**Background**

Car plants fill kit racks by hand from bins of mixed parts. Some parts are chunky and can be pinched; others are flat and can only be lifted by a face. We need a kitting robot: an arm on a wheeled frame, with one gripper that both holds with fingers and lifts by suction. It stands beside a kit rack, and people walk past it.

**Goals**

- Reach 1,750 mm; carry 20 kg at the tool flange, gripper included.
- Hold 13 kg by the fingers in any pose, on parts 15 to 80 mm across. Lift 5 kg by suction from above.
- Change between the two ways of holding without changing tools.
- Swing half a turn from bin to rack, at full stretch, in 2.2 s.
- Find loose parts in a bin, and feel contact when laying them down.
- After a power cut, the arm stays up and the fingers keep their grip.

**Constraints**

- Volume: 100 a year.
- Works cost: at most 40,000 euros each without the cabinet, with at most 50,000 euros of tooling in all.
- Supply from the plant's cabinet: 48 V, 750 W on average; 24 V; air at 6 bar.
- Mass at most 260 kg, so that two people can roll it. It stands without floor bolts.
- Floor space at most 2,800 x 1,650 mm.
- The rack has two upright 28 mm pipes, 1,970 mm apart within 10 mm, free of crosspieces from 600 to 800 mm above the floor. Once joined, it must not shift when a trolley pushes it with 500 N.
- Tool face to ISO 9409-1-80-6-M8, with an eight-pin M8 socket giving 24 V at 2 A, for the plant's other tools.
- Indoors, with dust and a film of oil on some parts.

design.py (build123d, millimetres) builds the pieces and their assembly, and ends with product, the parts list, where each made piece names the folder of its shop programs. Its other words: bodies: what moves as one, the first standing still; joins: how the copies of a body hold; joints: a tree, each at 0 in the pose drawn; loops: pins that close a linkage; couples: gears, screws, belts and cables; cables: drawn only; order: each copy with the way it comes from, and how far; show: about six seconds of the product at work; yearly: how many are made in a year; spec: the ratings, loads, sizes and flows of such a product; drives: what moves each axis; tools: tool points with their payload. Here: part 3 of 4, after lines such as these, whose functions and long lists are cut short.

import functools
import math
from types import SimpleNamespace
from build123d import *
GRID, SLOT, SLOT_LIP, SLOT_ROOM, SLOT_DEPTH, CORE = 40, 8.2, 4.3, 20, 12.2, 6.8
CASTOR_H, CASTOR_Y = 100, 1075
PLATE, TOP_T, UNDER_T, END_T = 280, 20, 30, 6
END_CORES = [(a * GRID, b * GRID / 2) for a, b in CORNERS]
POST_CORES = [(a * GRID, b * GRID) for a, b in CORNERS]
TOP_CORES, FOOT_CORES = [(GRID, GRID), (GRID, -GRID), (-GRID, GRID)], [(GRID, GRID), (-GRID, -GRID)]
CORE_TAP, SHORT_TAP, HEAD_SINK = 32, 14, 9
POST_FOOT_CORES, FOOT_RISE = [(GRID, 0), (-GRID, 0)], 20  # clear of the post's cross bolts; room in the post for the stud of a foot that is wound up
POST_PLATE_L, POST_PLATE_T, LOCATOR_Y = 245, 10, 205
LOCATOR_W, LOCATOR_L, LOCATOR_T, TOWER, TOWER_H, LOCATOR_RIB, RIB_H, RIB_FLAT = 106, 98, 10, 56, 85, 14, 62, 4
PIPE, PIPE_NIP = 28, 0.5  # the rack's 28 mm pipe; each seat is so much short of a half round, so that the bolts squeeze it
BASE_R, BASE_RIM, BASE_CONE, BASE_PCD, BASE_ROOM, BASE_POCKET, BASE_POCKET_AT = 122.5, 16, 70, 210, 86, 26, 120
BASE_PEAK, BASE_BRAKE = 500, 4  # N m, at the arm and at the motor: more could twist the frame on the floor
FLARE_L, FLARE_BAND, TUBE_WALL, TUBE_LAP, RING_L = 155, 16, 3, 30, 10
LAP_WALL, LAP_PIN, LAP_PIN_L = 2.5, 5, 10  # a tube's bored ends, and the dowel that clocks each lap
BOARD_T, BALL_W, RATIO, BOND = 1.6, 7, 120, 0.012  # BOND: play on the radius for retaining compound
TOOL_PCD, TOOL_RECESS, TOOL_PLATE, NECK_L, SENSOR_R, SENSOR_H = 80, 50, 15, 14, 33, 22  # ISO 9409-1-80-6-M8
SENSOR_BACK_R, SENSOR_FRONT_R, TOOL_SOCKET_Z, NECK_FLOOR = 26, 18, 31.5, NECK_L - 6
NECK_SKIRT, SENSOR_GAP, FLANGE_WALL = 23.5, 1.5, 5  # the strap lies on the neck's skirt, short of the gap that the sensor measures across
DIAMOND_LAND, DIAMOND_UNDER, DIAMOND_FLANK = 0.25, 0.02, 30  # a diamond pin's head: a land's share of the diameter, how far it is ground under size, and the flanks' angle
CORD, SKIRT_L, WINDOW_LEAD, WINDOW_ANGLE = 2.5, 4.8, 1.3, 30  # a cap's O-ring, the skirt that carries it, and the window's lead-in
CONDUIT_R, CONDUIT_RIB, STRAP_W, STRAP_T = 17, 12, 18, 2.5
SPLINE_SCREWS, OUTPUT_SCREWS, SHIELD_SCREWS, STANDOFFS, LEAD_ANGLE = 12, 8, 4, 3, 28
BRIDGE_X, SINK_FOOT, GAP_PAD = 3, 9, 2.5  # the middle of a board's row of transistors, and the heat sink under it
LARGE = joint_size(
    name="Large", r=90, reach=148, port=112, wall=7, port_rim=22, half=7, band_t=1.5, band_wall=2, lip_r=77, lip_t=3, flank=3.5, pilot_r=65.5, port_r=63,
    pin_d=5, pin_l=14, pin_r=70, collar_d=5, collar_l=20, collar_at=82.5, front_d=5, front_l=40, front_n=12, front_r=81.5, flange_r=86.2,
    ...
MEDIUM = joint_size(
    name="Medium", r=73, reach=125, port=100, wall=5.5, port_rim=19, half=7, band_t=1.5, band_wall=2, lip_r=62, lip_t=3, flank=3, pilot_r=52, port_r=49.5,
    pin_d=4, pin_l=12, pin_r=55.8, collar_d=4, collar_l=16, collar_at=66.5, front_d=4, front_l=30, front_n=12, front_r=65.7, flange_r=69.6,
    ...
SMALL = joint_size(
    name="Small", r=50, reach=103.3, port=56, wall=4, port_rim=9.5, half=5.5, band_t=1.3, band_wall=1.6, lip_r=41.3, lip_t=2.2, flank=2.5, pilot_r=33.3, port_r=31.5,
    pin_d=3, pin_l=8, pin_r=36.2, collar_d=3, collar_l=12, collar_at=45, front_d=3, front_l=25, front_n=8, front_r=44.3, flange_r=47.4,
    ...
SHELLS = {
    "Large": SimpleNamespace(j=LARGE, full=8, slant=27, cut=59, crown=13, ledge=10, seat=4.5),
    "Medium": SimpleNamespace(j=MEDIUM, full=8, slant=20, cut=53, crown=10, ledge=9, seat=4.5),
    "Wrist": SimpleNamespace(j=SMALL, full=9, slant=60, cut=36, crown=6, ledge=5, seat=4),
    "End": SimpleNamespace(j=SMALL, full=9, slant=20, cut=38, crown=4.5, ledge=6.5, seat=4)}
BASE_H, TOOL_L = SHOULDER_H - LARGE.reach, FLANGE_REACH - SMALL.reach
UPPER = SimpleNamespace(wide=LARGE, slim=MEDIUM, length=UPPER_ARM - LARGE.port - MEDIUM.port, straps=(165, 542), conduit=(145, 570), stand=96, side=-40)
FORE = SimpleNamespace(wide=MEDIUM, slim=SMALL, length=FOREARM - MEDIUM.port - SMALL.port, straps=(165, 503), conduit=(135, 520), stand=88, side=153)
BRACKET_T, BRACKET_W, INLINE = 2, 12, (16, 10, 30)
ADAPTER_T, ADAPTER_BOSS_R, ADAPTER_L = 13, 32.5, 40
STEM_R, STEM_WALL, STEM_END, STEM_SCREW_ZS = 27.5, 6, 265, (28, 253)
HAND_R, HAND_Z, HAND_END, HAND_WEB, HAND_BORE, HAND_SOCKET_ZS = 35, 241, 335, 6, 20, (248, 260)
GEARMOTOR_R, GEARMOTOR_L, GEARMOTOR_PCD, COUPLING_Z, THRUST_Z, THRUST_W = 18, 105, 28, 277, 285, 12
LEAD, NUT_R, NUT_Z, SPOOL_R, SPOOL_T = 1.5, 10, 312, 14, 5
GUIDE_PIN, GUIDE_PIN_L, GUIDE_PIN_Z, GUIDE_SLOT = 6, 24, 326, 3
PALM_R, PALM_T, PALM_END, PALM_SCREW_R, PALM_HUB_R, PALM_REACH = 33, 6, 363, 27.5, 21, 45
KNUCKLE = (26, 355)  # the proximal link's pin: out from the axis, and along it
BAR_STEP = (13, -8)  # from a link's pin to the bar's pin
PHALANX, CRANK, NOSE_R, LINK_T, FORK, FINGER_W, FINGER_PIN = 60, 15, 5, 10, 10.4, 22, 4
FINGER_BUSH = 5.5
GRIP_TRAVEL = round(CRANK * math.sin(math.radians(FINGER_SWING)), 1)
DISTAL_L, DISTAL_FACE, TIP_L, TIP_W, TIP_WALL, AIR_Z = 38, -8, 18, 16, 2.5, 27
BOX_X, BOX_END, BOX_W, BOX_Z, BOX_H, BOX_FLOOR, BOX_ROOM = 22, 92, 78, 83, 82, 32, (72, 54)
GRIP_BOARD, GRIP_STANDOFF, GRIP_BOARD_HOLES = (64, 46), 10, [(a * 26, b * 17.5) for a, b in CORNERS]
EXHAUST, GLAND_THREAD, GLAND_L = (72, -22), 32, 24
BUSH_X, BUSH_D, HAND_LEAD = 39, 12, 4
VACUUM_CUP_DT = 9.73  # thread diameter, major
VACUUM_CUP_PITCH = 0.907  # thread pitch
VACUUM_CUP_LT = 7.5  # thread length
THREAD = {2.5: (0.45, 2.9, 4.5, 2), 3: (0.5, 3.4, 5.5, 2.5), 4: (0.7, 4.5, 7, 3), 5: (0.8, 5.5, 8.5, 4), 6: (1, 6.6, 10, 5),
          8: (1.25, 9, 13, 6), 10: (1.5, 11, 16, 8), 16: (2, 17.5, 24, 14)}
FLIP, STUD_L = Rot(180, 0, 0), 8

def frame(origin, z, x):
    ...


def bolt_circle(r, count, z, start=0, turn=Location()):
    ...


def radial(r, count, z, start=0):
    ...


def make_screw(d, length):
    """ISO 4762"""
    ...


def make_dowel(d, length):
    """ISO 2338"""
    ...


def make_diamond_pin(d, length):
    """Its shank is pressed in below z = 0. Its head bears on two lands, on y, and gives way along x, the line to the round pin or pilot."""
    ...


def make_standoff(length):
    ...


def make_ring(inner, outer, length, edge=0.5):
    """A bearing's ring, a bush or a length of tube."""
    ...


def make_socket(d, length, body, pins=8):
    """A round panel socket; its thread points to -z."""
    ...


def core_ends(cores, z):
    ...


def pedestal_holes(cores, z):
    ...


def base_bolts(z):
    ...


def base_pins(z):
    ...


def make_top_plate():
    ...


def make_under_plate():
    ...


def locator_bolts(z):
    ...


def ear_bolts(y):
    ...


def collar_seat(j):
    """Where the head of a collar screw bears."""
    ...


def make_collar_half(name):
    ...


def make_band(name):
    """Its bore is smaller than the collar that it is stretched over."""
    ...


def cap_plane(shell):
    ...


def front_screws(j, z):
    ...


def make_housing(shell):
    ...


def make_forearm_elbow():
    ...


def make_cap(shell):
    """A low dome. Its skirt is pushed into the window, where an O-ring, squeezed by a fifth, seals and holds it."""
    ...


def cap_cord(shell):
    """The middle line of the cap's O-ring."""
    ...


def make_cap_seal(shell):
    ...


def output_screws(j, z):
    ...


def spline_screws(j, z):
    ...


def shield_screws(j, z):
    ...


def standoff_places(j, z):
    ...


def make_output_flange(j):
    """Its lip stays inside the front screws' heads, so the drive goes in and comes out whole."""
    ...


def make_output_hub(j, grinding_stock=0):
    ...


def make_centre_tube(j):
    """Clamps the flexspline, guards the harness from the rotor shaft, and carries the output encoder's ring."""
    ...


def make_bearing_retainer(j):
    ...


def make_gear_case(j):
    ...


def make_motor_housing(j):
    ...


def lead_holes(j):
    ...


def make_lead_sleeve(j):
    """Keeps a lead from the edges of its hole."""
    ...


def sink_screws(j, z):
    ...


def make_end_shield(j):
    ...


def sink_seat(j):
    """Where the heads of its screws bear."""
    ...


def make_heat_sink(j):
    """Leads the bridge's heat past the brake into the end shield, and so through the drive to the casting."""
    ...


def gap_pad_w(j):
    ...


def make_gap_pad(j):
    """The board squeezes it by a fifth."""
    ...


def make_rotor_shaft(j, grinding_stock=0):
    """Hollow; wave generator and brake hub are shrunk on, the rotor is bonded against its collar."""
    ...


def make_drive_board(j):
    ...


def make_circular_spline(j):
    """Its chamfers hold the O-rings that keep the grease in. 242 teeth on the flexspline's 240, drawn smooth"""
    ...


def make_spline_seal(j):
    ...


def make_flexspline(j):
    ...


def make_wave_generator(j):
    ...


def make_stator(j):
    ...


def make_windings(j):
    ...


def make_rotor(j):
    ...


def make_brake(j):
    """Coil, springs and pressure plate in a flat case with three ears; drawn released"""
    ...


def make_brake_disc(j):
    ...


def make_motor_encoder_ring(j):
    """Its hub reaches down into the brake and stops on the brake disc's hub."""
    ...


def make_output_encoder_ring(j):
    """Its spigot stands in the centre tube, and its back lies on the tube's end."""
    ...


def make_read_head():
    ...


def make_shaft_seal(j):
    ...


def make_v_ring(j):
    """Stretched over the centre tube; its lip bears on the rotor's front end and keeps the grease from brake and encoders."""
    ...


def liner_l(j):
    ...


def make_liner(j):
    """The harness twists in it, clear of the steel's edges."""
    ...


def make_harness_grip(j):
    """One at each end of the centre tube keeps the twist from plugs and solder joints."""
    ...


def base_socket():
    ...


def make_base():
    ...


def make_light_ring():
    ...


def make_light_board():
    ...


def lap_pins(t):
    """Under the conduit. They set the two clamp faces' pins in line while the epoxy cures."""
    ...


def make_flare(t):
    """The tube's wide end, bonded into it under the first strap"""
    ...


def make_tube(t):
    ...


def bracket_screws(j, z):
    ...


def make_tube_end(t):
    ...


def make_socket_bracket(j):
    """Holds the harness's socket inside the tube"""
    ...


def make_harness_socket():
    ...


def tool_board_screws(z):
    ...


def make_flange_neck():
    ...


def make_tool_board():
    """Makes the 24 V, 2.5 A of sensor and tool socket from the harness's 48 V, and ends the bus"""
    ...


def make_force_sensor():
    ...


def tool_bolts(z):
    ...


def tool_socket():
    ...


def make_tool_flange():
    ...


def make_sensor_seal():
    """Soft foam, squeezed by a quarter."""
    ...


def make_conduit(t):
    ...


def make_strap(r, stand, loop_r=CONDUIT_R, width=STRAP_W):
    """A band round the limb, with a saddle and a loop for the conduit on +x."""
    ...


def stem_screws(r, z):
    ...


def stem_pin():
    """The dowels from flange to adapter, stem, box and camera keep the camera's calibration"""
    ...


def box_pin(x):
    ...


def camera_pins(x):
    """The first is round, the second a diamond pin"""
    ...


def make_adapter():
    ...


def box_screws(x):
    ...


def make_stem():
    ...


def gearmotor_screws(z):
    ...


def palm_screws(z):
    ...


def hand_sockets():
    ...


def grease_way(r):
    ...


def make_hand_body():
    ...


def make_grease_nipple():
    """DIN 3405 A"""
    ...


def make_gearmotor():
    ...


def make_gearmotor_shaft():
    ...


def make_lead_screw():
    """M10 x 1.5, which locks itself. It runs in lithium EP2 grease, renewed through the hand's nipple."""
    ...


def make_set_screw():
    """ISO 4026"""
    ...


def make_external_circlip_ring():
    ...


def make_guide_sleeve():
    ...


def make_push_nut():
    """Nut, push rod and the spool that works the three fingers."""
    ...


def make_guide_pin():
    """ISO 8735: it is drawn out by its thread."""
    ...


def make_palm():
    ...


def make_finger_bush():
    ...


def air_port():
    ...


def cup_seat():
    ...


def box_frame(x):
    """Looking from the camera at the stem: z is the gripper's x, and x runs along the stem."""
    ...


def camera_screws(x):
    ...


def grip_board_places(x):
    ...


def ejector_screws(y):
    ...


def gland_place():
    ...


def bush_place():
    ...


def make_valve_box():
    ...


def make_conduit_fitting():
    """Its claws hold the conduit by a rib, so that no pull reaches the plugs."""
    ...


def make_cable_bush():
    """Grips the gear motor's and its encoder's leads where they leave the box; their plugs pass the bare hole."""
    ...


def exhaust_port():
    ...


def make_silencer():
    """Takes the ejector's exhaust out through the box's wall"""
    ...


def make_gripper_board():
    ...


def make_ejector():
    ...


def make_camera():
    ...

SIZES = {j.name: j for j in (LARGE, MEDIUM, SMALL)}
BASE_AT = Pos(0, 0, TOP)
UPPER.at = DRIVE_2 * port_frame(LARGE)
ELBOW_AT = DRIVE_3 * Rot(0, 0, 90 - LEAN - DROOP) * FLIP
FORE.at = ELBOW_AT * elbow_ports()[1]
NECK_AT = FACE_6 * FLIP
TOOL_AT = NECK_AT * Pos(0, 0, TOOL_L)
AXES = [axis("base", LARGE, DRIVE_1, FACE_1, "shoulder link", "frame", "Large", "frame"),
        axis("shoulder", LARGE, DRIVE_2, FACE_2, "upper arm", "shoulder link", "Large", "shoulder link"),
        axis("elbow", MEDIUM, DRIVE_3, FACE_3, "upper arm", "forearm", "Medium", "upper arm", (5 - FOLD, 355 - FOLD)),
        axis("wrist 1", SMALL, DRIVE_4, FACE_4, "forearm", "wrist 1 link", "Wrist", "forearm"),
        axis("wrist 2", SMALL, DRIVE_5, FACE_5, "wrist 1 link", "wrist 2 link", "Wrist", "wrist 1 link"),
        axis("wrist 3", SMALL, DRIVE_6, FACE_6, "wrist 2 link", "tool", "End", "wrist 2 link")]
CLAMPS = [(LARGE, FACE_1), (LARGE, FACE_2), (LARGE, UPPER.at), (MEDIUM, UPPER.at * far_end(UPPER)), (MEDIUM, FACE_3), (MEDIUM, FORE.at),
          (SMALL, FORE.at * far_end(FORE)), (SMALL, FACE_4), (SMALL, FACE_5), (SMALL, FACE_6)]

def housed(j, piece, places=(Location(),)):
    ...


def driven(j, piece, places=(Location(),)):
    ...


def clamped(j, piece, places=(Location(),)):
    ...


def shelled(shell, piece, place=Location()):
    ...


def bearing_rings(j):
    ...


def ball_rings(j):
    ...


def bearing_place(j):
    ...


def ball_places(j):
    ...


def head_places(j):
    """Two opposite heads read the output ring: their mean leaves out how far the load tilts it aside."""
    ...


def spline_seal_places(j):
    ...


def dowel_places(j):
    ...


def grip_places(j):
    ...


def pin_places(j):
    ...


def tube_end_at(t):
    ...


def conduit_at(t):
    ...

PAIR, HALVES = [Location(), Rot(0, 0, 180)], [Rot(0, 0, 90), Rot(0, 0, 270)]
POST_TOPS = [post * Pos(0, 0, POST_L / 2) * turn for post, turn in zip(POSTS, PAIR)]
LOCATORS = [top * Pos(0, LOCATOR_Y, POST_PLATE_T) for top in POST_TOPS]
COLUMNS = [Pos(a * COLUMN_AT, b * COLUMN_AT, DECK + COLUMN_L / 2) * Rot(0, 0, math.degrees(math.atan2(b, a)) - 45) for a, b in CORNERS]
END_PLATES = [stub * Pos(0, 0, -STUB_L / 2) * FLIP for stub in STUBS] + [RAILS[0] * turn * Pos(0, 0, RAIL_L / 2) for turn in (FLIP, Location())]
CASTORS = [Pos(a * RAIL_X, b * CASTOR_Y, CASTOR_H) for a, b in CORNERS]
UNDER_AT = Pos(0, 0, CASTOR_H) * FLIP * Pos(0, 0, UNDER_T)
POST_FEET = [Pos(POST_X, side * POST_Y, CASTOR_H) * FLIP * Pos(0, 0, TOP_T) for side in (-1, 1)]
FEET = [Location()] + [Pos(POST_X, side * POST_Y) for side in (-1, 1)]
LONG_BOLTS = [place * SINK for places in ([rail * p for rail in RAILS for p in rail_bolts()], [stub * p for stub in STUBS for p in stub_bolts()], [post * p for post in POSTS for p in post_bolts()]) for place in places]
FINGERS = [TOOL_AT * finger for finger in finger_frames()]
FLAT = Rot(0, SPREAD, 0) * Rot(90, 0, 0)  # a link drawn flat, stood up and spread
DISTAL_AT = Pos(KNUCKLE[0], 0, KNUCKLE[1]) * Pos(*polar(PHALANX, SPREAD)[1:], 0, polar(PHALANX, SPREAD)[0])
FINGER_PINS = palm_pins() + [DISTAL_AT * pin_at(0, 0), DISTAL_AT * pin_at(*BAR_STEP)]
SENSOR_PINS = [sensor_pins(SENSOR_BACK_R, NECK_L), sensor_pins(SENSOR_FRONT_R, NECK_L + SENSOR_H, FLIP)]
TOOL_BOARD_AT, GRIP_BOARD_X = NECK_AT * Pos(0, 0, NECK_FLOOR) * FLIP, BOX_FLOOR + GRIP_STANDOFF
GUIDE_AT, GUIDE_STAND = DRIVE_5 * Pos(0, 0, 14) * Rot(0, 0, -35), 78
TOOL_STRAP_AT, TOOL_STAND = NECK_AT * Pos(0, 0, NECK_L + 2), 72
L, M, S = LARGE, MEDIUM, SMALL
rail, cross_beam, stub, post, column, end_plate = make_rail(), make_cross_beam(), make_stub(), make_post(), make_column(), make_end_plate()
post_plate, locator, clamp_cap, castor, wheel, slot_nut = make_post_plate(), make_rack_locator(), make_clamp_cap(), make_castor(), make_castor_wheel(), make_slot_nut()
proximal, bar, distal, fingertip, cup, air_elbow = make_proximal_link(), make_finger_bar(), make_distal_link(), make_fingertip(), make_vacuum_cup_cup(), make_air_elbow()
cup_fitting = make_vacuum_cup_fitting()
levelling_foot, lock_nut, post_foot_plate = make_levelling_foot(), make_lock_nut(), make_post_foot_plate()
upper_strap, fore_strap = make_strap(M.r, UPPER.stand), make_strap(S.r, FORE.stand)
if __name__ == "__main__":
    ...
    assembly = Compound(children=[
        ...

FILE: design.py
        *[place * column for place in COLUMNS],  # Column
        *[place * make_screw(8, 130) for place in LONG_BOLTS],  # Frame bolt
        UNDER_AT * make_under_plate(),  # Under plate-1
        *[UNDER_AT * place * make_screw(8, 130) for place in pedestal_holes(FOOT_CORES, -HEAD_SINK)],  # Column bolt
        BASE_AT * make_top_plate(),  # Top plate-1
        *[BASE_AT * place * make_screw(8, 30) for place in pedestal_holes(TOP_CORES, -HEAD_SINK)],  # Top plate screw
        *[place * end_plate for place in END_PLATES],  # End plate
        *[plate * place * make_screw(8, 16) for plate in END_PLATES for place in core_ends(END_CORES, END_T)],  # End plate screw
        *[place * post_plate for place in POST_TOPS],  # Post plate
        *[top * place * make_screw(8, 30) for top in POST_TOPS for place in core_ends(POST_CORES, POST_PLATE_T)],  # Post plate screw
        *[place * locator for place in LOCATORS],  # Rack locator
        *[at * place * make_screw(8, 20) for at in LOCATORS for place in locator_bolts(LOCATOR_T)],  # Locator screw
        *[place * Pos(0, -2 * PIPE_NIP) * clamp_cap for place in LOCATORS],  # Clamp cap
        *[at * place * make_screw(8, 45) for at in LOCATORS for place in ear_bolts(-TOWER / 2)],  # Clamp bolt
        *[place * castor for place in CASTORS],  # Castor
        *[place * frame((-66, 0, -66), (0, 1, 0), (1, 0, 0)) * wheel for place in CASTORS],  # Castor wheel
        *[at * Pos(x, y, SLOT_LIP) * slot_nut for at in CASTORS for x, y in POST_CORES],  # Slot nut
        *[at * Pos(x, y, -6) * FLIP * make_screw(8, 16) for at in CASTORS for x, y in POST_CORES],  # Castor screw
        *[place * post_foot_plate for place in POST_FEET],  # Post foot plate
        *[place * Pos(x, y, -HEAD_SINK) * make_screw(8, 30) for place in POST_FEET for x, y in POST_FOOT_CORES],  # Post foot screw
        *[place * levelling_foot for place in FEET],  # Levelling foot
        *[place * lock_nut for place in [UNDER_AT] + POST_FEET],  # Foot lock nut

        BASE_AT * make_base(),  # Base-1
        *[BASE_AT * place * make_dowel(8, 20) for place in base_pins(-11)],  # Base pin
        *[BASE_AT * place * make_screw(10, 35) for place in base_bolts(BASE_RIM)],  # Base bolt
        BASE_AT * base_socket() * make_socket(20, 12, 24),  # Base socket-1
        BASE_AT * Pos(0, 0, BASE_CONE) * make_light_board(),  # Light board-1
        BASE_AT * Pos(0, 0, BASE_CONE) * make_light_ring(),  # Light ring-1
        *shelled("Large", make_housing("Large")),  # Large housing
        *shelled("Medium", make_housing("Medium")),  # Medium housing
        *shelled("Wrist", make_housing("Wrist")),  # Wrist housing
        *shelled("End", make_housing("End")),  # End housing
        *shelled("Large", make_cap("Large"), cap_plane("Large").location),  # Large cap
        *shelled("Medium", make_cap("Medium"), cap_plane("Medium").location),  # Medium cap
        *shelled("Wrist", make_cap("Wrist"), cap_plane("Wrist").location),  # Wrist cap
        *shelled("End", make_cap("End"), cap_plane("End").location),  # End cap
        *shelled("Large", make_cap_seal("Large"), cap_plane("Large").location),  # Large cap seal
        *shelled("Medium", make_cap_seal("Medium"), cap_plane("Medium").location),  # Medium cap seal
        *shelled("Wrist", make_cap_seal("Wrist"), cap_plane("Wrist").location),  # Wrist cap seal
        *shelled("End", make_cap_seal("End"), cap_plane("End").location),  # End cap seal
        ELBOW_AT * make_forearm_elbow(),  # Forearm elbow-1
        UPPER.at * make_flare(UPPER),  # Upper arm flare-1
        UPPER.at * make_tube(UPPER),  # Upper arm tube-1
        tube_end_at(UPPER) * make_tube_end(UPPER),  # Upper arm end-1
        tube_end_at(UPPER) * Pos(0, 0, 2 * RING_L) * make_socket_bracket(M),  # Upper arm bracket-1
        FORE.at * make_flare(FORE),  # Forearm flare-1
        FORE.at * make_tube(FORE),  # Forearm tube-1
        tube_end_at(FORE) * make_tube_end(FORE),  # Forearm end-1
        tube_end_at(FORE) * Pos(0, 0, 2 * RING_L) * make_socket_bracket(S),  # Forearm bracket-1
        *[tube_end_at(t) * Pos(0, 0, 2 * RING_L) * make_harness_socket() for t in (UPPER, FORE)],  # Harness socket
        *[tube_end_at(t) * place * make_screw(3, 8) for t in (UPPER, FORE) for place in bracket_screws(t.slim, 2 * RING_L + BRACKET_T)],  # Bracket screw
        *[t.at * place * Pos(0, 0, -LAP_PIN_L - 0.2) * make_dowel(LAP_PIN, LAP_PIN_L) for t in (UPPER, FORE) for place in lap_pins(t)],  # Lap pin

        *housed(L, make_bearing_retainer(L)),  # Large bearing retainer
        *housed(L, make_shaft_seal(L)),  # Large shaft seal
        *housed(L, make_screw(L.front_d, L.front_l), front_screws(L, L.head_z)),  # Large front screw
        *housed(L, make_gear_case(L)),  # Large gear case
        *housed(L, bearing_rings(L)[1], bearing_place(L)),  # Large main bearing outer ring
        *housed(L, make_circular_spline(L)),  # Large circular spline
        *housed(L, make_spline_seal(L), spline_seal_places(L)),  # Large spline seal
        *housed(L, make_screw(L.spline_d, L.spline_l), spline_screws(L, L.spline_z - L.case_web)),  # Large spline screw
        *housed(L, make_motor_housing(L)),  # Large motor housing
        *housed(L, make_stator(L)),  # Large stator
        *housed(L, make_windings(L)),  # Large windings
        *housed(L, make_end_shield(L)),  # Large end shield

        *housed(L, make_lead_sleeve(L), lead_holes(L)),  # Large lead sleeve
        *housed(L, make_screw(L.shield_d, L.shield_l), shield_screws(L, L.brake_z)),  # Large shield screw
        *housed(L, ball_rings(L)[1], ball_places(L)),  # Large ball bearing outer ring
        *housed(L, make_brake(L)),  # Large brake
        *housed(L, make_standoff(L.standoff), standoff_places(L, L.brake_z + 3)),  # Large standoff
        *housed(L, make_heat_sink(L)),  # Large heat sink
        *housed(L, make_screw(3, L.sink_screw), sink_screws(L, sink_seat(L))),  # Large sink screw
        *housed(L, make_gap_pad(L)),  # Large gap pad
        *housed(L, make_drive_board(L), [Pos(0, 0, L.board_z)]),  # Large drive board
        *housed(L, make_screw(3, 6), standoff_places(L, L.board_z + BOARD_T)),  # Large board screw
        *housed(L, make_read_head(), head_places(L)),  # Large read head
        *housed(L, make_harness_grip(L), grip_places(L)),  # Large harness grip
        *housed(L, make_rotor_shaft(L)),  # Large rotor shaft
        *housed(L, make_rotor(L)),  # Large rotor
        *housed(L, make_wave_generator(L)),  # Large wave generator
        *housed(L, ball_rings(L)[0], ball_places(L)),  # Large ball bearing inner ring
        *housed(L, make_brake_disc(L)),  # Large brake disc
        *housed(L, make_motor_encoder_ring(L)),  # Large motor encoder ring
        *driven(L, make_output_flange(L)),  # Large output flange
        *driven(L, make_output_hub(L)),  # Large output hub
        *driven(L, bearing_rings(L)[0], bearing_place(L)),  # Large main bearing inner ring
        *driven(L, make_flexspline(L)),  # Large flexspline
        *driven(L, make_centre_tube(L)),  # Large centre tube
        *driven(L, make_v_ring(L)),  # Large V ring
        *driven(L, make_liner(L), [Pos(0, 0, L.recess_z)]),  # Large liner
        *driven(L, make_screw(L.output_d, L.output_l), output_screws(L, L.recess_z)),  # Large output screw
        *driven(L, make_dowel(L.dowel_d, L.dowel_l), dowel_places(L)),  # Large output dowel
        *driven(L, make_output_encoder_ring(L)),  # Large output encoder ring
        *clamped(L, make_collar_half(L.name), HALVES),  # Large collar half
        *clamped(L, make_screw(L.collar_d, L.collar_l), [turn * collar_seat(L) for turn in HALVES]),  # Large collar screw
        *clamped(L, make_dowel(L.pin_d, L.pin_l), pin_places(L)),  # Large clocking pin
        *clamped(L, make_band(L.name)),  # Large seal band

        *housed(M, make_bearing_retainer(M)),  # Medium bearing retainer
        *housed(M, make_shaft_seal(M)),  # Medium shaft seal
        *housed(M, make_screw(M.front_d, M.front_l), front_screws(M, M.head_z)),  # Medium front screw
        *housed(M, make_gear_case(M)),  # Medium gear case
        *housed(M, bearing_rings(M)[1], bearing_place(M)),  # Medium main bearing outer ring
        *housed(M, make_circular_spline(M)),  # Medium circular spline
        *housed(M, make_spline_seal(M), spline_seal_places(M)),  # Medium spline seal
        *housed(M, make_screw(M.spline_d, M.spline_l), spline_screws(M, M.spline_z - M.case_web)),  # Medium spline screw
        *housed(M, make_motor_housing(M)),  # Medium motor housing
        *housed(M, make_stator(M)),  # Medium stator
        *housed(M, make_windings(M)),  # Medium windings
        *housed(M, make_end_shield(M)),  # Medium end shield
        *housed(M, make_lead_sleeve(M), lead_holes(M)),  # Medium lead sleeve
        *housed(M, make_screw(M.shield_d, M.shield_l), shield_screws(M, M.brake_z)),  # Medium shield screw
        *housed(M, ball_rings(M)[1], ball_places(M)),  # Medium ball bearing outer ring
        *housed(M, make_brake(M)),  # Medium brake
        *housed(M, make_standoff(M.standoff), standoff_places(M, M.brake_z + 3)),  # Medium standoff
        *housed(M, make_heat_sink(M)),  # Medium heat sink
        *housed(M, make_screw(3, M.sink_screw), sink_screws(M, sink_seat(M))),  # Medium sink screw
        *housed(M, make_gap_pad(M)),  # Medium gap pad
        *housed(M, make_drive_board(M), [Pos(0, 0, M.board_z)]),  # Medium drive board
        *housed(M, make_screw(3, 6), standoff_places(M, M.board_z + BOARD_T)),  # Medium board screw
        *housed(M, make_read_head(), head_places(M)),  # Medium read head
        *housed(M, make_harness_grip(M), grip_places(M)),  # Medium harness grip
        *housed(M, make_rotor_shaft(M)),  # Medium rotor shaft
        *housed(M, make_rotor(M)),  # Medium rotor
        *housed(M, make_wave_generator(M)),  # Medium wave generator
        *housed(M, ball_rings(M)[0], ball_places(M)),  # Medium ball bearing inner ring
        *housed(M, make_brake_disc(M)),  # Medium brake disc
        *housed(M, make_motor_encoder_ring(M)),  # Medium motor encoder ring
        *driven(M, make_output_flange(M)),  # Medium output flange
        *driven(M, make_output_hub(M)),  # Medium output hub
        *driven(M, bearing_rings(M)[0], bearing_place(M)),  # Medium main bearing inner ring
        *driven(M, make_flexspline(M)),  # Medium flexspline
        *driven(M, make_centre_tube(M)),  # Medium centre tube
        *driven(M, make_v_ring(M)),  # Medium V ring
        *driven(M, make_liner(M), [Pos(0, 0, M.recess_z)]),  # Medium liner
        *driven(M, make_screw(M.output_d, M.output_l), output_screws(M, M.recess_z)),  # Medium output screw
        *driven(M, make_dowel(M.dowel_d, M.dowel_l), dowel_places(M)),  # Medium output dowel
        *driven(M, make_output_encoder_ring(M)),  # Medium output encoder ring
        *clamped(M, make_collar_half(M.name), HALVES),  # Medium collar half
        *clamped(M, make_screw(M.collar_d, M.collar_l), [turn * collar_seat(M) for turn in HALVES]),  # Medium collar screw
        *clamped(M, make_dowel(M.pin_d, M.pin_l), pin_places(M)),  # Medium clocking pin
        *clamped(M, make_band(M.name)),  # Medium seal band

        *housed(S, make_bearing_retainer(S)),  # Small bearing retainer
        *housed(S, make_shaft_seal(S)),  # Small shaft seal
        *housed(S, make_screw(S.front_d, S.front_l), front_screws(S, S.head_z)),  # Small front screw
        *housed(S, make_gear_case(S)),  # Small gear case
        *housed(S, bearing_rings(S)[1], bearing_place(S)),  # Small main bearing outer ring
        *housed(S, make_circular_spline(S)),  # Small circular spline
        *housed(S, make_spline_seal(S), spline_seal_places(S)),  # Small spline seal
        *housed(S, make_screw(S.spline_d, S.spline_l), spline_screws(S, S.spline_z - S.case_web)),  # Small spline screw
        *housed(S, make_motor_housing(S)),  # Small motor housing
        *housed(S, make_stator(S)),  # Small stator
        *housed(S, make_windings(S)),  # Small windings
        *housed(S, make_end_shield(S)),  # Small end shield
        *housed(S, make_lead_sleeve(S), lead_holes(S)),  # Small lead sleeve
        *housed(S, make_screw(S.shield_d, S.shield_l), shield_screws(S, S.brake_z)),  # Small shield screw
        *housed(S, ball_rings(S)[1], ball_places(S)),  # Small ball bearing outer ring
        *housed(S, make_brake(S)),  # Small brake
        *housed(S, make_standoff(S.standoff), standoff_places(S, S.brake_z + 3)),  # Small standoff
        *housed(S, make_heat_sink(S)),  # Small heat sink
        *housed(S, make_screw(3, S.sink_screw), sink_screws(S, sink_seat(S))),  # Small sink screw
        *housed(S, make_gap_pad(S)),  # Small gap pad
        *housed(S, make_drive_board(S), [Pos(0, 0, S.board_z)]),  # Small drive board
        *housed(S, make_screw(3, 6), standoff_places(S, S.board_z + BOARD_T)),  # Small board screw
        *housed(S, make_read_head(), head_places(S)),  # Small read head
        *housed(S, make_harness_grip(S), grip_places(S)),  # Small harness grip
        *housed(S, make_rotor_shaft(S)),  # Small rotor shaft
        *housed(S, make_rotor(S)),  # Small rotor
        *housed(S, make_wave_generator(S)),  # Small wave generator
        *housed(S, ball_rings(S)[0], ball_places(S)),  # Small ball bearing inner ring
        *housed(S, make_brake_disc(S)),  # Small brake disc
        *housed(S, make_motor_encoder_ring(S)),  # Small motor encoder ring
        *driven(S, make_output_flange(S)),  # Small output flange
        *driven(S, make_output_hub(S)),  # Small output hub
        *driven(S, bearing_rings(S)[0], bearing_place(S)),  # Small main bearing inner ring
        *driven(S, make_flexspline(S)),  # Small flexspline
        *driven(S, make_centre_tube(S)),  # Small centre tube
        *driven(S, make_v_ring(S)),  # Small V ring
        *driven(S, make_liner(S), [Pos(0, 0, S.recess_z)]),  # Small liner
        *driven(S, make_screw(S.output_d, S.output_l), output_screws(S, S.recess_z)),  # Small output screw
        *driven(S, make_dowel(S.dowel_d, S.dowel_l), dowel_places(S)),  # Small output dowel
        *driven(S, make_output_encoder_ring(S)),  # Small output encoder ring
        *clamped(S, make_collar_half(S.name), HALVES),  # Small collar half
        *clamped(S, make_screw(S.collar_d, S.collar_l), [turn * collar_seat(S) for turn in HALVES]),  # Small collar screw
        *clamped(S, make_dowel(S.pin_d, S.pin_l), pin_places(S)),  # Small clocking pin
        *clamped(S, make_band(S.name)),  # Small seal band

        NECK_AT * make_flange_neck(),  # Flange neck-1
        NECK_AT * make_force_sensor(),  # Force sensor-1
        NECK_AT * make_tool_flange(),  # Tool flange-1
        NECK_AT * Pos(0, 0, NECK_SKIRT) * make_sensor_seal(),  # Sensor seal-1
        *[NECK_AT * place * make_screw(4, 12) for place in bolt_circle(SENSOR_BACK_R, 6, NECK_FLOOR, turn=FLIP) + bolt_circle(SENSOR_FRONT_R, 6, TOOL_L - 10.5)],  # Sensor screw
        *[NECK_AT * place * Pos(0, 0, -5) * make_dowel(4, 10) for place, _ in SENSOR_PINS],  # Sensor pin
        *[NECK_AT * place * make_diamond_pin(4, 10) for _, place in SENSOR_PINS],  # Sensor diamond pin
        TOOL_BOARD_AT * make_tool_board(),  # Tool board-1
        *[NECK_AT * place * make_screw(3, 6) for place in tool_board_screws(NECK_FLOOR - BOARD_T)],  # Tool board screw
        NECK_AT * tool_socket() * make_socket(8, 5, 5),  # Tool socket-1
        conduit_at(UPPER) * Pos(UPPER.stand, 0) * make_conduit(UPPER),  # Upper arm conduit-1
        conduit_at(FORE) * Pos(FORE.stand, 0) * make_conduit(FORE),  # Forearm conduit-1
        *[conduit_at(UPPER) * Pos(0, 0, z) * upper_strap for z in UPPER.straps],  # Upper arm strap
        *[conduit_at(FORE) * Pos(0, 0, z) * fore_strap for z in FORE.straps],  # Forearm strap
        GUIDE_AT * make_strap(S.r, GUIDE_STAND, CONDUIT_R + 4, 10),  # Conduit guide-1
        TOOL_STRAP_AT * make_strap(S.r, TOOL_STAND, CONDUIT_R + 0.5, 13),  # Flange strap-1

        TOOL_AT * make_adapter(),  # Adapter-1
        TOOL_AT * Pos(TOOL_PCD / 2, 0, 0) * FLIP * make_diamond_pin(8, 16),  # Adapter pin-1
        *[TOOL_AT * place * make_screw(8, 16) for place in tool_bolts(ADAPTER_T - 8.5)],  # Adapter screw
        TOOL_AT * make_stem(),  # Stem-1
        TOOL_AT * stem_pin() * Pos(0, 0, -5) * make_dowel(3, 10),  # Stem pin-1
        *[TOOL_AT * place * make_screw(4, 10) for place in stem_screws(ADAPTER_BOSS_R - 0.5, STEM_SCREW_ZS[0]) + stem_screws(HAND_R - 2, STEM_SCREW_ZS[1])],  # Stem screw
        TOOL_AT * make_hand_body(),  # Hand body-1
        *[TOOL_AT * place * make_socket(8, 5, 5, 4) for place in hand_sockets()],  # Hand socket
        TOOL_AT * grease_way(HAND_R) * make_grease_nipple(),  # Grease nipple-1
        TOOL_AT * Pos(0, 0, STEM_END) * make_gearmotor(),  # Gear motor-1
        TOOL_AT * Pos(0, 0, STEM_END) * make_gearmotor_shaft(),  # Gear motor shaft-1
        *[TOOL_AT * place * make_screw(3, 12) for place in gearmotor_screws(STEM_END + HAND_WEB)],  # Gear motor screw
        TOOL_AT * make_lead_screw(),  # Lead screw-1
        TOOL_AT * radial(9, 1, COUPLING_Z + 2, 90)[0] * make_set_screw(),  # Set screw-1
        TOOL_AT * Pos(0, 0, THRUST_Z) * make_ring(8.5, 12, THRUST_W, 0.6),  # Screw bearing inner ring-1
        TOOL_AT * Pos(0, 0, THRUST_Z) * make_ring(13, HAND_BORE, THRUST_W, 0.6),  # Screw bearing outer ring-1
        TOOL_AT * Pos(0, 0, THRUST_Z + THRUST_W + 0.05) * make_external_circlip_ring(),  # Circlip-1
        TOOL_AT * make_guide_sleeve(),  # Guide sleeve-1
        TOOL_AT * make_push_nut(),  # Push nut-1
        TOOL_AT * radial(NUT_R - GUIDE_SLOT + 0.3, 1, GUIDE_PIN_Z, 90)[0] * make_guide_pin(),  # Guide pin-1
        TOOL_AT * make_palm(),  # Palm-1
        *[TOOL_AT * place * make_screw(5, 16) for place in palm_screws(HAND_END + PALM_T)],  # Palm screw
        *[finger * Pos(KNUCKLE[0], 0, KNUCKLE[1]) * FLAT * proximal for finger in FINGERS],  # Proximal link
        *[finger * Pos(KNUCKLE[0] + BAR_STEP[0], 0, KNUCKLE[1] + BAR_STEP[1]) * FLAT * bar for finger in FINGERS],  # Finger bar
        *[finger * DISTAL_AT * distal for finger in FINGERS],  # Distal link
        *[finger * pin * make_dowel(FINGER_PIN, FINGER_W) for finger in FINGERS for pin in FINGER_PINS],  # Finger pin
        *[finger * pin * Pos(0, 0, (FINGER_W - LINK_T) / 2) * make_finger_bush() for finger in FINGERS for pin in FINGER_PINS],  # Finger bush
        *[finger * DISTAL_AT * Pos(0, 0, DISTAL_L) * fingertip for finger in FINGERS],  # Fingertip
        *[finger * DISTAL_AT * cup_seat() * FLIP * cup for finger in FINGERS],  # Suction cup
        *[finger * DISTAL_AT * cup_seat() * FLIP * cup_fitting for finger in FINGERS],  # Cup fitting
        *[finger * DISTAL_AT * air_port() * air_elbow for finger in FINGERS],  # Finger air inlet
        TOOL_AT * make_valve_box(),  # Valve box-1
        TOOL_AT * gland_place() * make_conduit_fitting(),  # Conduit fitting-1
        *[TOOL_AT * place * make_screw(5, 12) for place in box_screws(BOX_FLOOR)],  # Box screw
        TOOL_AT * box_pin(BOX_FLOOR - 10.2) * make_dowel(5, 10),  # Box pin-1
        TOOL_AT * bush_place() * make_cable_bush(),  # Cable bush-1
        *[TOOL_AT * place * make_standoff(GRIP_STANDOFF) for place in grip_board_places(BOX_FLOOR)],  # Gripper standoff
        TOOL_AT * box_frame(GRIP_BOARD_X) * make_gripper_board(),  # Gripper board-1
        *[TOOL_AT * place * make_screw(3, 6) for place in grip_board_places(GRIP_BOARD_X + BOARD_T)],  # Gripper board screw
        TOOL_AT * make_ejector(),  # Ejector-1
        *[TOOL_AT * place * make_screw(4, 20) for place in ejector_screws(-BOX_W / 2)],  # Ejector screw
        TOOL_AT * exhaust_port() * make_silencer(),  # Silencer-1
        TOOL_AT * camera_pins(BOX_END - 5)[0] * make_dowel(4, 10),  # Camera pin-1
        TOOL_AT * camera_pins(BOX_END)[1] * make_diamond_pin(4, 10),  # Camera diamond pin-1
        TOOL_AT * make_camera(),  # Camera-1
        *[TOOL_AT * place * make_screw(5, 80) for place in camera_screws(BOX_X)],  # Camera screw
    ])


# ================================================================ the product
def at(place, *point):
    return [round(v, 3) for v in (place * Pos(*(point or (0, 0, 0)))).position]


def way(place, *direction):
    return [round(v, 5) for v in (place * Pos(*(direction or (0, 0, 1)))).position - place.position]


def names(piece, count, index=0):
    """The copies of a piece that comes count at a time."""
    return [f"{piece}-{index * count + k + 1}" for k in range(count)]


def of(a, *pieces):
    """The copies of these pieces in one joint."""
    each = {"front screw": a.j.front_n, "spline screw": SPLINE_SCREWS, "output screw": OUTPUT_SCREWS, "shield screw": SHIELD_SCREWS, "standoff": STANDOFFS, "board screw": STANDOFFS,
            "ball bearing inner ring": 2, "ball bearing outer ring": 2, "read head": 3, "lead sleeve": 3, "spline seal": 2, "sink screw": 2, "harness grip": 2, "output dowel": 2}
    index = [b.name for b in AXES if b.j is a.j].index(a.name)
    shell = [b.name for b in AXES if b.shell == a.shell].index(a.name)
    return [copy for piece in pieces for copy in (names(f"{a.shell} {piece}", 1, shell) if piece in ("housing", "cap", "cap seal") else names(f"{a.j.name} {piece}", each.get(piece, 1), index))]


def clamp_copies(k, piece, count=2):
    j = CLAMPS[k][0]
    return names(f"{j.name} {piece}", count, sum(size is j for size, _ in CLAMPS[:k]))


def made(name, material, finish, folder=None):
    return {name: {"folder": folder or name.lower().replace(" ", "_"), "material": material, "finish": finish}}


def bought(name, what, material=None, finish=None, grams=None, threads=None):
    entry = {"bought": what, "material": material, "finish": finish, "grams": grams, "threads": threads}
    return {name: {key: value for key, value in entry.items() if value}}


def screw(name, d, length):
    """Class 12.9, put in with thread locker."""
    return bought(name, f"ISO4762 M{d}x{length}", finish="zinc steel")


def diamond_pin(name, d, length, grams):
    return bought(name, f"diamond locating pin {d} x {length}, hardened: shank m6, head f7 with {DIAMOND_LAND * d:g} mm lands", "hardened steel", "bright steel", grams)


def threads(places, d, depth, male=False, pitch=None):
    return [{"male": male, "d": d, "pitch": pitch or THREAD[d][0], "from": at(place), "to": at(place, 0, 0, -depth)} for place in places]


def standoff(name, length):
    return bought(name, f"male-female hexagon standoff M3 x {length} + {STUD_L}, 5.5 across flats, brass", "brass", "brass", round(0.2 * length + 0.3, 1),
                  threads([Location()], 3, STUD_L, True) + threads([Pos(0, 0, length)], 3, min(length - 1, 7)))


ALU, PROFILE, CASTING, BRIGHT, BLACK, GREY, BLUE = "aluminium 6061-T6", "aluminium 6063-T6", "aluminium A356", "anodised aluminium", "black anodised", "#97938f paint", "#b4d0e0 paint"
CATALOGUE_GRAMS = {  # spline, flexspline, wave generator, stator, windings, rotor, main bearing's rings, ball bearing's rings, brake, disc
    "Large": (850, 340, 510, 1097, 370, 659, 618, 832, 13, 21, 550, 85), "Medium": (445, 178, 267, 430, 170, 255, 298, 402, 10, 16, 260, 45), "Small": (107, 95, 140, 180, 83, 103, 113, 157, 8, 14, 100, 21)}


def joint_pieces(j):
    n, g, steel = j.name + " ", CATALOGUE_GRAMS[j.name], "aluminium 7075-T6" if j is SMALL else "steel C45"
    gear = f"strain wave reducer, high-torque cup component set {j.gear}, {RATIO} to 1, made to order: circular spline {2 * j.spline_r:g} across, two dowel holes, hollow wave generator with a ground H6 bore"
    motor = f"frameless torque motor {2 * j.stator_r:g} x {j.stack}, bore {2 * j.rotor_bore:g}, {j.motor_nm} N m, wound for 48 V and {j.speed * RATIO // 6} rpm"  # the medium one's stack is cut to order
    main = f"crossed roller bearing {2 * j.bearing_ri} x {2 * j.bearing_ro} x {j.bearing_w}, split outer ring"
    ball = f"thin section bearing {2 * j.shaft_r:g} x {2 * j.ball_r:g} x {BALL_W}, radial, sealed"
    brake = f"flat spring-applied brake {j.brake_nm} N m, 48 V, hub with a ground bore {2 * j.shaft_r - 2:g} H6" + f"; the base's has springs for {BASE_BRAKE} N m" * (j is LARGE)
    return (made(n + "output flange", steel, "bright steel" if j is not SMALL else "hard anodised aluminium") | made(n + "output hub", steel, "bright steel" if j is not SMALL else "aluminium")
            | made(n + "centre tube", "steel C45", "blackened steel") | made(n + "rotor shaft", "alloy steel 42CrMo4", "bright steel")
            | made(n + "bearing retainer", ALU, "aluminium") | made(n + "gear case", ALU, "aluminium") | made(n + "motor housing", ALU, "aluminium") | made(n + "end shield", ALU, "aluminium")
            | made(n + "collar half", "alloy steel 42CrMo4" if j is not SMALL else "aluminium 7075-T6", "blackened steel" if j is not SMALL else "aluminium") | made(n + "seal band", "rubber EPDM", "black rubber")
            | made(n + "drive board", "FR4", "green") | made(n + "heat sink", ALU, "aluminium")
            | bought(n + "circular spline", gear, "cast iron", "grey steel", g[0]) | bought(n + "flexspline", gear, "alloy steel", "bright steel", g[1]) | bought(n + "wave generator", gear, "bearing steel", "bright steel", g[2])
            | bought(n + "stator", motor, "laminated silicon steel", "steel", g[3]) | bought(n + "windings", motor, "copper, potted", "copper", g[4]) | bought(n + "rotor", motor, "steel ring with neodymium magnets", "nickel", g[5])
            | bought(n + "main bearing inner ring", main, "bearing steel", "bright steel", g[6]) | bought(n + "main bearing outer ring", main, "bearing steel", "bright steel", g[7])
            | bought(n + "ball bearing inner ring", ball, "bearing steel", "bright steel", g[8]) | bought(n + "ball bearing outer ring", ball, "bearing steel", "bright steel", g[9])
            | bought(n + "brake", brake, "steel", "zinc steel", g[10]) | bought(n + "brake disc", brake, "steel, friction lining", "dark grey", g[11])
            | bought(n + "motor encoder ring", f"magnetic encoder ring {2 * j.motor_track + 5:g}, axial, on a hub with bore {2 * j.shaft_r - 2:g}", "stainless steel", "dark grey", round(j.motor_track ** 2 / 14))
            | bought(n + "output encoder ring", f"magnetic encoder ring {2 * j.output_track + 5:g}, axial, absolute, with a spigot {2 * j.tube_bore}", "stainless steel", "dark grey", round(j.output_track ** 2 / 20))
            | bought(n + "read head", "magnetic encoder read head, 3.3 V, SPI, for soldering on a board", "epoxy", "black plastic", 0.3)
            | bought(n + "shaft seal", f"thin shaft seal {2 * j.journal_r:g} x {2 * j.seal_r:g} x {j.seal_w}, NBR", "rubber NBR", "black rubber", round(j.seal_r * j.seal_w / 15))
            | bought(n + "V ring", f"V-ring seal, type A, for a {2 * j.tube_r:g} shaft, NBR", "rubber NBR", "black rubber", round(j.tube_r * j.v_ring ** 2 / 90, 1))
            | bought(n + "liner", f"nylon tube {2 * j.tube_bore} x 1, cut to length", "PA12", "white plastic", round(j.tube_bore * liner_l(j) / 170))
            | bought(n + "lead sleeve", f"silicone-coated glass sleeving, {j.lead_way:g} outside, cut to length", "silicone", "white rubber", 0.1)
            | bought(n + "harness grip", f"split rubber cable bush for a {2 * j.liner_r} mm hole, three cores", "rubber NBR", "black rubber", round(j.liner_r ** 2 / 55, 1))
            | bought(n + "spline seal", f"O-ring {math.floor(2 * j.spline_r - 1.8 * j.cord)} x {j.cord:g}, NBR 70", "rubber NBR", "black rubber", round(j.spline_r * j.cord ** 2 / 165, 1))
            | bought(n + "gap pad", f"thermal gap pad {j.sink_l} x {gap_pad_w(j)} x {GAP_PAD}, 5 W/m K, insulating, self-adhesive", "silicone", "grey rubber", round(j.sink_l * gap_pad_w(j) / 135, 1))
            | screw(n + "sink screw", 3, j.sink_screw) | bought(n + "output dowel", f"ISO2338 {j.dowel_d}x{j.dowel_l}")
            | standoff(n + "standoff", j.standoff) | screw(n + "board screw", 3, 6) | screw(n + "front screw", j.front_d, j.front_l) | screw(n + "spline screw", j.spline_d, j.spline_l)
            | screw(n + "output screw", j.output_d, j.output_l) | screw(n + "shield screw", j.shield_d, j.shield_l) | screw(n + "collar screw", j.collar_d, j.collar_l)
            | bought(n + "clocking pin", f"ISO2338 {j.pin_d}x{j.pin_l}"))


def cap_seal(shell):
    length = cap_cord(shell).length
    return bought(f"{shell} cap seal", f"O-ring {math.floor(0.98 * length / math.pi - CORD)} x {CORD}, NBR 70", "rubber NBR", "black rubber", round(length / 170, 1))


CASTOR = "levelling castor, 63 mm wheel, 100 mm high, 500 kg"  # it stands on its pad, so swivel and wheel are no joints
GEARMOTOR, CUP = "planetary gear motor 36 mm, 24 V, 180 rpm, 2.5 N m, with encoder", "vacuum suction cup 30 mm, flat, nitrile, G1/8 male, 24 N"
PIECES = {}
for entry in [
        *(made(name, PROFILE, BRIGHT) for name in ("Rail", "Cross beam", "Back beam", "Stub", "Post", "Column")),
        *(made(name, ALU, BRIGHT) for name in ("Under plate", "Top plate", "End plate", "Post plate", "Post foot plate", "Base", "Flange neck", "Tool flange")),
        *(made(f"{limb} {name}", ALU, BRIGHT) for limb in ("Upper arm", "Forearm") for name in ("flare", "tube", "end")),
        *(made(f"{limb} bracket", "stainless steel 304", "stainless steel") for limb in ("Upper arm", "Forearm")),
        *(made(f"{shell} housing", CASTING, GREY) | made(f"{shell} cap", "PA12", BLUE) | cap_seal(shell) for shell in SHELLS), made("Forearm elbow", CASTING, GREY),
        *(made(name, ALU, BLACK) for name in ("Rack locator", "Clamp cap", "Adapter", "Stem", "Hand body", "Valve box")),
        *(made(name, "aluminium 7075-T6", BRIGHT) for name in ("Palm", "Proximal link", "Finger bar", "Distal link")),
        made("Light ring", "acrylic", "#8df0c0 plastic"), made("Light board", "FR4", "white"), made("Gripper board", "FR4", "green"), made("Tool board", "FR4", "green"),
        made("Lead screw", "steel C45", "bright steel"), made("Push nut", "phosphor bronze", "bronze"), made("Guide sleeve", ALU, "hard anodised aluminium"), made("Fingertip", "rubber NBR", "#efe6c8 rubber"),
        *(joint_pieces(j) for j in SIZES.values()),
        screw("Frame bolt", 8, 130), screw("Column bolt", 8, 130), screw("Top plate screw", 8, 30), screw("End plate screw", 8, 16), screw("Post plate screw", 8, 30), screw("Post foot screw", 8, 30), screw("Locator screw", 8, 20), screw("Clamp bolt", 8, 45),
        screw("Castor screw", 8, 16), screw("Base bolt", 10, 35), screw("Bracket screw", 3, 8), screw("Sensor screw", 4, 12), screw("Adapter screw", 8, 16), screw("Stem screw", 4, 10),
        screw("Gear motor screw", 3, 12), screw("Palm screw", 5, 16), screw("Box screw", 5, 12), screw("Gripper board screw", 3, 6), screw("Ejector screw", 4, 20), screw("Camera screw", 5, 80),
        screw("Tool board screw", 3, 6), bought("Foot lock nut", "ISO4032 M16", finish="zinc steel"), bought("Sensor pin", "ISO2338 4x10"),
        bought("Base pin", "ISO2338 8x20"), diamond_pin("Adapter pin", 8, 16, 5.2), bought("Finger pin", f"ISO2338 {FINGER_PIN}x{FINGER_W}"), bought("Set screw", "ISO4026 M4x6"),
        bought("Lap pin", f"ISO2338 {LAP_PIN}x{LAP_PIN_L}"), bought("Stem pin", "ISO2338 3x10"), bought("Box pin", "ISO2338 5x10"), bought("Camera pin", "ISO2338 4x10"),
        diamond_pin("Sensor diamond pin", 4, 10, 0.8), diamond_pin("Camera diamond pin", 4, 10, 0.8),
        bought("Guide pin", f"pull dowel ISO 8735, {GUIDE_PIN} m6 x {GUIDE_PIN_L}, hardened", "hardened steel", "bright steel", 4.6),
        bought("Finger bush", f"composite bush {FINGER_PIN} x {FINGER_BUSH} x {LINK_T}, PTFE lined", "steel, bronze, PTFE", "grey steel", 0.8),
        bought("Castor", CASTOR, "aluminium, steel", "#ddd6c0 paint", 1050), bought("Castor wheel", CASTOR, "nylon", "black plastic", 100),
        bought("Slot nut", "T-slot nut for profile, slot 8, M8, steel", "steel", "zinc steel", 15, threads([Pos(0, 0, 7.2)], 8, 10.2)),
        bought("Levelling foot", "levelling foot M16 x 75, base 80, 1500 kg", "steel", "zinc steel", 480, threads([Pos(0, 0, CASTOR_H - 4)], 16, 60, True)),
        bought("Base socket", "circular panel connector M20, 2 power pins 48 V 30 A (60 A peak) and 6 signal pins", "brass", "#2c4a8c plastic", 60, threads([Location()], 20, 12, True, 1.5)),
        bought("Tool socket", "circular connector M8 A, 8 pins, panel, front mount, 24 V 2 A", "brass", "nickel", 5, threads([Location()], 8, 5, True, 0.5)),
        bought("Hand socket", "short screw-in sensor socket M8, 4 pins, M8 x 0.5 shank, with leads, 30 V 4 A", "brass", "nickel", 5, threads([Location()], 8, 5, True, 0.5)),
        bought("Harness socket", "snap-in panel connector pair, 2 x 30 A (60 A peak) and 4 signal pins", "PA6", "white plastic", 9),
        bought("Sensor seal", "soft foam sealing strip 4 x 2, closed-cell, self-adhesive, cut to length", "foam", "black rubber", 0.4),
        bought("Grease nipple", "funnel grease nipple M6, DIN 3405 A", "steel", "zinc steel", 2, threads([Location()], 6, 6, True)),
        bought("Silencer", "pneumatic silencer M5, sintered plastic", "HDPE", "white plastic", 1, threads([Location()], 5, 4, True)),
        bought("Force sensor", "six-axis force and torque sensor 66 x 22, 1000 N, 100 N m, 24 V, at most 0.5 A", "aluminium", "aluminium", 210,
               threads(bolt_circle(SENSOR_BACK_R, 6, NECK_L, turn=FLIP) + bolt_circle(SENSOR_FRONT_R, 6, NECK_L + SENSOR_H), 4, 8)),
        *(bought(f"{limb} conduit", "ribbed cable conduit 34 mm", "PA6", "black plastic", 130) for limb in ("Upper arm", "Forearm")),
        *(bought(name, f"hook-and-loop strap with conduit loop for a {2 * r} mm limb", "fabric webbing", "black fabric", 45) for name, r in (("Upper arm strap", MEDIUM.r), ("Forearm strap", SMALL.r), ("Flange strap", SMALL.r))),
        bought("Conduit guide", "hook-and-loop strap with a wide conduit loop for a 100 mm limb", "fabric webbing", "black fabric", 40),
        bought("Gear motor", GEARMOTOR, "steel", "zinc steel", 480, threads(gearmotor_screws(0), 3, 7)), bought("Gear motor shaft", GEARMOTOR, "steel", "bright steel", 10),
        bought("Screw bearing inner ring", "BEARING 6203"), bought("Screw bearing outer ring", "BEARING 6203"), bought("Circlip", "shaft circlip DIN 471 17 x 1, groove 16.2 x 1.1", "spring steel", "blackened spring steel", 0.833),
        bought("Suction cup", CUP, "rubber NBR", "#efe6c8 rubber", 2.4), bought("Cup fitting", CUP, "brass", "nickel", 12.3, threads([FLIP], VACUUM_CUP_DT, VACUUM_CUP_LT, True, VACUUM_CUP_PITCH)),
        bought("Conduit fitting", "straight conduit fitting M32 x 1.5 for 34 mm ribbed conduit", "PA6", "black plastic", 18, threads([Location()], GLAND_THREAD, 8, True, 1.5)),
        bought("Finger air inlet", "compact swivelling banjo fitting M5 for 6 mm tube, vacuum to 10 bar", "brass, PBT", "nickel", 5, threads([Location()], 5, 4, True)), standoff("Gripper standoff", GRIP_STANDOFF),
        bought("Cable bush", f"split rubber cable bush for a {BUSH_D} mm hole, two {HAND_LEAD} mm cables", "rubber NBR", "black rubber", 0.7),
        bought("Ejector", "vacuum ejector, 85 % vacuum, three stations with 24 V 0.5 W supply and release valves, check valves, filters and NPN pressure switches", "PBT, aluminium", "light grey plastic", 210,
               threads(ejector_screws(-BOX_ROOM[1] / 2), 4, 10) + threads([exhaust_port()], 5, 6)),
        bought("Camera", "structured-light 3D camera, 24 V 1.5 A, Ethernet", "aluminium", "black paint", 700, threads(camera_screws(BOX_END), 5, 12))]:
    PIECES |= entry

PIECES["Lead screw"]["threads"] = threads([Pos(0, 0, HAND_END - 1)], 10, 30, True)
PIECES["Push nut"]["threads"] = threads([Pos(0, 0, NUT_Z) * FLIP], 10, 30)

# ---------------------------------------------------------------- bodies, joins and joints
IN_CASE = ("housing", "cap", "cap seal", "bearing retainer", "gear case", "motor housing", "end shield", "drive board", "circular spline", "stator", "windings", "main bearing outer ring",
           "ball bearing outer ring", "brake", "read head", "shaft seal", "standoff", "board screw", "front screw", "spline screw", "shield screw", "spline seal", "heat sink", "sink screw", "gap pad", "lead sleeve")
ON_OUTPUT = ("output flange", "output hub", "centre tube", "V ring", "liner", "flexspline", "main bearing inner ring", "output encoder ring", "output screw", "output dowel")
ON_ROTOR = ("rotor shaft", "wave generator", "rotor", "ball bearing inner ring", "brake disc", "motor encoder ring")
J1, J2, J3, J4, J5, J6 = AXES
CLAMPED = [("frame", "Base-1", *of(J1, "output flange")), ("shoulder link", *of(J1, "housing"), *of(J2, "output flange")), ("upper arm", *of(J2, "housing"), "Upper arm flare-1"),
           ("upper arm", *of(J3, "housing"), "Upper arm end-1"), ("forearm", "Forearm elbow-1", *of(J3, "output flange")), ("forearm", "Forearm elbow-1", "Forearm flare-1"),
           ("forearm", *of(J4, "housing"), "Forearm end-1"), ("wrist 1 link", *of(J5, "housing"), *of(J4, "output flange")), ("wrist 2 link", *of(J6, "housing"), *of(J5, "output flange")),
           ("tool", "Flange neck-1", *of(J6, "output flange"))]  # link, the piece with the recess, the piece with the spigot


def limb_copies(limb, k):
    return [f"{limb} {piece}-1" for piece in ("flare", "tube", "end", "bracket", "conduit")] + names(f"{limb} strap", 2) + names("Harness socket", 1, k) + names("Bracket screw", 2, k) + names("Lap pin", 2, k)


BODIES = {"frame": [], "shoulder link": [], "upper arm": limb_copies("Upper arm", 0), "forearm": limb_copies("Forearm", 1) + ["Forearm elbow-1"], "wrist 1 link": ["Conduit guide-1"], "wrist 2 link": [],
          "tool": [copy for piece, count in {
              "Flange neck": 1, "Force sensor": 1, "Tool flange": 1, "Sensor screw": 12, "Sensor pin": 2, "Sensor diamond pin": 2, "Tool board": 1, "Tool board screw": 2, "Tool socket": 1, "Flange strap": 1, "Adapter": 1, "Adapter pin": 1, "Adapter screw": 6, "Stem": 1, "Stem screw": 8,
              "Conduit fitting": 1, "Hand body": 1, "Gear motor": 1, "Gear motor screw": 4, "Screw bearing outer ring": 1, "Guide sleeve": 1, "Guide pin": 1, "Palm": 1, "Palm screw": 3, "Valve box": 1, "Box screw": 2, "Cable bush": 1,
              "Gripper standoff": 4, "Gripper board": 1, "Gripper board screw": 4, "Ejector": 1, "Ejector screw": 2, "Camera": 1, "Camera screw": 4,
              "Sensor seal": 1, "Stem pin": 1, "Hand socket": 2, "Grease nipple": 1, "Box pin": 1, "Silencer": 1, "Camera pin": 1, "Camera diamond pin": 1}.items() for copy in names(piece, count)],
          "lead screw": ["Lead screw-1", "Gear motor shaft-1", "Set screw-1", "Screw bearing inner ring-1", "Circlip-1"], "push nut": ["Push nut-1"]}
NECK_PINS, FLANGE_PINS, BOX_PINS = ([f"{unit} pin-{k}", f"{unit} diamond pin-{k}"] for unit, k in (("Sensor", 1), ("Sensor", 2), ("Camera", 1)))
JOINS = [*([pin, "Top plate-1", "press"] for pin in names("Base pin", 2)), ["Light board-1", "Base-1", "glue"], ["Light ring-1", "Base-1", "glue"], ["Adapter pin-1", "Adapter-1", "press"],
         ["Guide pin-1", "Hand body-1", "press"], ["Screw bearing inner ring-1", "Lead screw-1", "press"], ["Circlip-1", "Lead screw-1", "snap"],
         *([pin, "Flange neck-1", "press"] for pin in NECK_PINS), *([pin, "Tool flange-1", "press"] for pin in FLANGE_PINS), ["Cable bush-1", "Valve box-1", "press"],
         ["Stem pin-1", "Adapter-1", "press"], ["Box pin-1", "Stem-1", "press"], *([pin, "Valve box-1", "press"] for pin in BOX_PINS), ["Sensor seal-1", "Flange neck-1", "glue"],
         ["Conduit guide-1", *of(J5, "housing"), "tie"], ["Flange strap-1", "Flange neck-1", "tie"]]
JOINTS, COUPLES, DRIVES, LOOPS = [], [], [], []


def hinge(name, on, moves, place, **more):
    return {"name": name, "type": "hinge", "on": on, "moves": moves, "at": at(place), "axis": way(place), **more}


for a in AXES:
    front_grip, rear_grip = of(a, "harness grip")
    BODIES[a.case] += of(a, *IN_CASE) + [rear_grip]
    BODIES[a.output] += of(a, *ON_OUTPUT) + [front_grip]
    BODIES[a.rotor] = of(a, *ON_ROTOR)
    JOINS += [[*of(a, piece, onto), how] for piece, onto, how in (
        ("cap seal", "cap", "press"), ("cap seal", "housing", "press"), ("V ring", "centre tube", "press"), ("liner", "centre tube", "glue"),  # the rubber rings hold by squeeze or stretch
        ("stator", "motor housing", "glue"), ("rotor", "rotor shaft", "glue"), ("wave generator", "rotor shaft", "press"), ("brake disc", "rotor shaft", "press"),
        ("motor encoder ring", "rotor shaft", "glue"), ("output encoder ring", "centre tube", "glue"), ("main bearing inner ring", "output hub", "press"), ("shaft seal", "bearing retainer", "press"),
        ("gap pad", "heat sink", "glue"))]
    JOINS += [[front_grip, *of(a, "liner"), "press"], [rear_grip, *of(a, "drive board"), "press"], *([dowel, *of(a, "centre tube"), "press"] for dowel in of(a, "output dowel"))]
    JOINS += [[ring, seat, "glue"] for ring, seat in zip(of(a, "ball bearing outer ring"), of(a, "motor housing", "end shield"))]
    JOINS += [[ring, *of(a, "rotor shaft"), "press"] for ring in of(a, "ball bearing inner ring")] + [[head, *of(a, "drive board"), "solder"] for head in of(a, "read head")]
    JOINS += [[sleeve, *of(a, "end shield"), "glue"] for sleeve in of(a, "lead sleeve")]
    case_leads = a.parent == a.case
    JOINTS += [hinge(a.name, a.parent, a.output if case_leads else a.case, a.drive, range=list(a.travel)), hinge(a.rotor, a.case, a.rotor, a.drive)]
    COUPLES.append({"follows": a.rotor, "drive": a.name, "ratio": -RATIO if case_leads else RATIO, "between": of(a, "wave generator", "flexspline"), "unit": True})
    peak = BASE_PEAK if a is J1 else a.j.peak
    DRIVES.append({"joint": a.name, "by": of(a, "stator", "rotor"), "rated": min(a.j.rated, peak), "peak": peak, "speed": a.j.speed, "brake": True})
for k, (link, female, male) in enumerate(CLAMPED):
    halves, band = clamp_copies(k, "collar half"), clamp_copies(k, "seal band", 1)
    BODIES[link] += halves + band + clamp_copies(k, "collar screw") + clamp_copies(k, "clocking pin")
    JOINS += [[half, flange, "clamp"] for half in halves for flange in (female, male)] + [[pin, female, "press"] for pin in clamp_copies(k, "clocking pin")]
for k, limb in enumerate(("Upper arm", "Forearm")):
    JOINS += [[f"{limb} flare-1", f"{limb} tube-1", "glue"], [f"{limb} end-1", f"{limb} tube-1", "glue"], [f"Harness socket-{k + 1}", f"{limb} bracket-1", "snap"]]
    JOINS += [[strap, f"{limb} {piece}-1", "tie"] for strap in names(f"{limb} strap", 2) for piece in ("tube", "conduit")] + [[pin, f"{limb} tube-1", "press"] for pin in names("Lap pin", 2, k)]
GRIP_TURN = 360 * GRIP_TRAVEL / LEAD
JOINTS += [{"name": "grip", "type": "slide", "on": "tool", "moves": "push nut", "at": at(TOOL_AT, 0, 0, KNUCKLE[1]), "axis": way(TOOL_AT), "range": [-GRIP_TRAVEL, GRIP_TRAVEL]},
           hinge("lead screw", "tool", "lead screw", TOOL_AT * Pos(0, 0, THRUST_Z), range=[-GRIP_TURN, GRIP_TURN])]
COUPLES.append({"follows": "grip", "drive": "lead screw", "ratio": -LEAD / 360, "between": ["Push nut-1", "Lead screw-1"]})
DRIVES.append({"joint": "lead screw", "by": ["Gear motor-1", "Gear motor shaft-1"], "rated": 2.5, "peak": 3, "speed": 1080})
for k, finger in enumerate(FINGERS):
    link, bar, tip, pins = f"finger {k + 1}", f"finger {k + 1} bar", f"finger {k + 1} tip", names("Finger pin", 4, k)
    knuckle, bar_root, joint, bar_end = (finger * pin * Pos(0, 0, FINGER_W / 2) for pin in FINGER_PINS)
    bushes = names("Finger bush", 4, k)
    BODIES |= {link: names("Proximal link", 1, k) + bushes[::2], bar: names("Finger bar", 1, k) + bushes[1::2],
               tip: [f"{piece}-{k + 1}" for piece in ("Distal link", "Fingertip", "Suction cup", "Cup fitting", "Finger air inlet")] + pins[2:]}
    BODIES["tool"] += pins[:2]
    JOINS += [[pin, "Palm-1", "press"] for pin in pins[:2]] + [[pin, f"Distal link-{k + 1}", "press"] for pin in pins[2:]]
    JOINS += [[bush, BODIES[body][0], "press"] for body in (link, bar) for bush in BODIES[body][1:]] + [[f"Fingertip-{k + 1}", f"Distal link-{k + 1}", "glue"]]
    JOINTS += [hinge(link, "tool", link, knuckle), hinge(bar, "tool", bar, bar_root), hinge(tip, link, tip, joint)]
    LOOPS += [{"between": [bar, tip], "at": at(bar_end), "axis": way(bar_end)},
              {"between": ["push nut", link], "type": "slot", "at": at(finger, KNUCKLE[0] - CRANK, 0, KNUCKLE[1]), "axis": way(knuckle), "along": way(finger, 1, 0, 0)}]


# ---------------------------------------------------------------- order of assembly
def put(copies, place=Location(), direction=(0, 0, 1), travel=60):
    return {"put": [copies] if isinstance(copies, str) else list(copies), "from": way(place, *direction), "travel": travel}


def put_each(copies, places, travel=40):
    return [put(copy, place, travel=travel) for copy, place in zip(copies, places)]


def group(name, *steps):
    return {"group": name, "steps": list(steps)}


AHEAD, BACK = (0, 0, 1), (0, 0, -1)
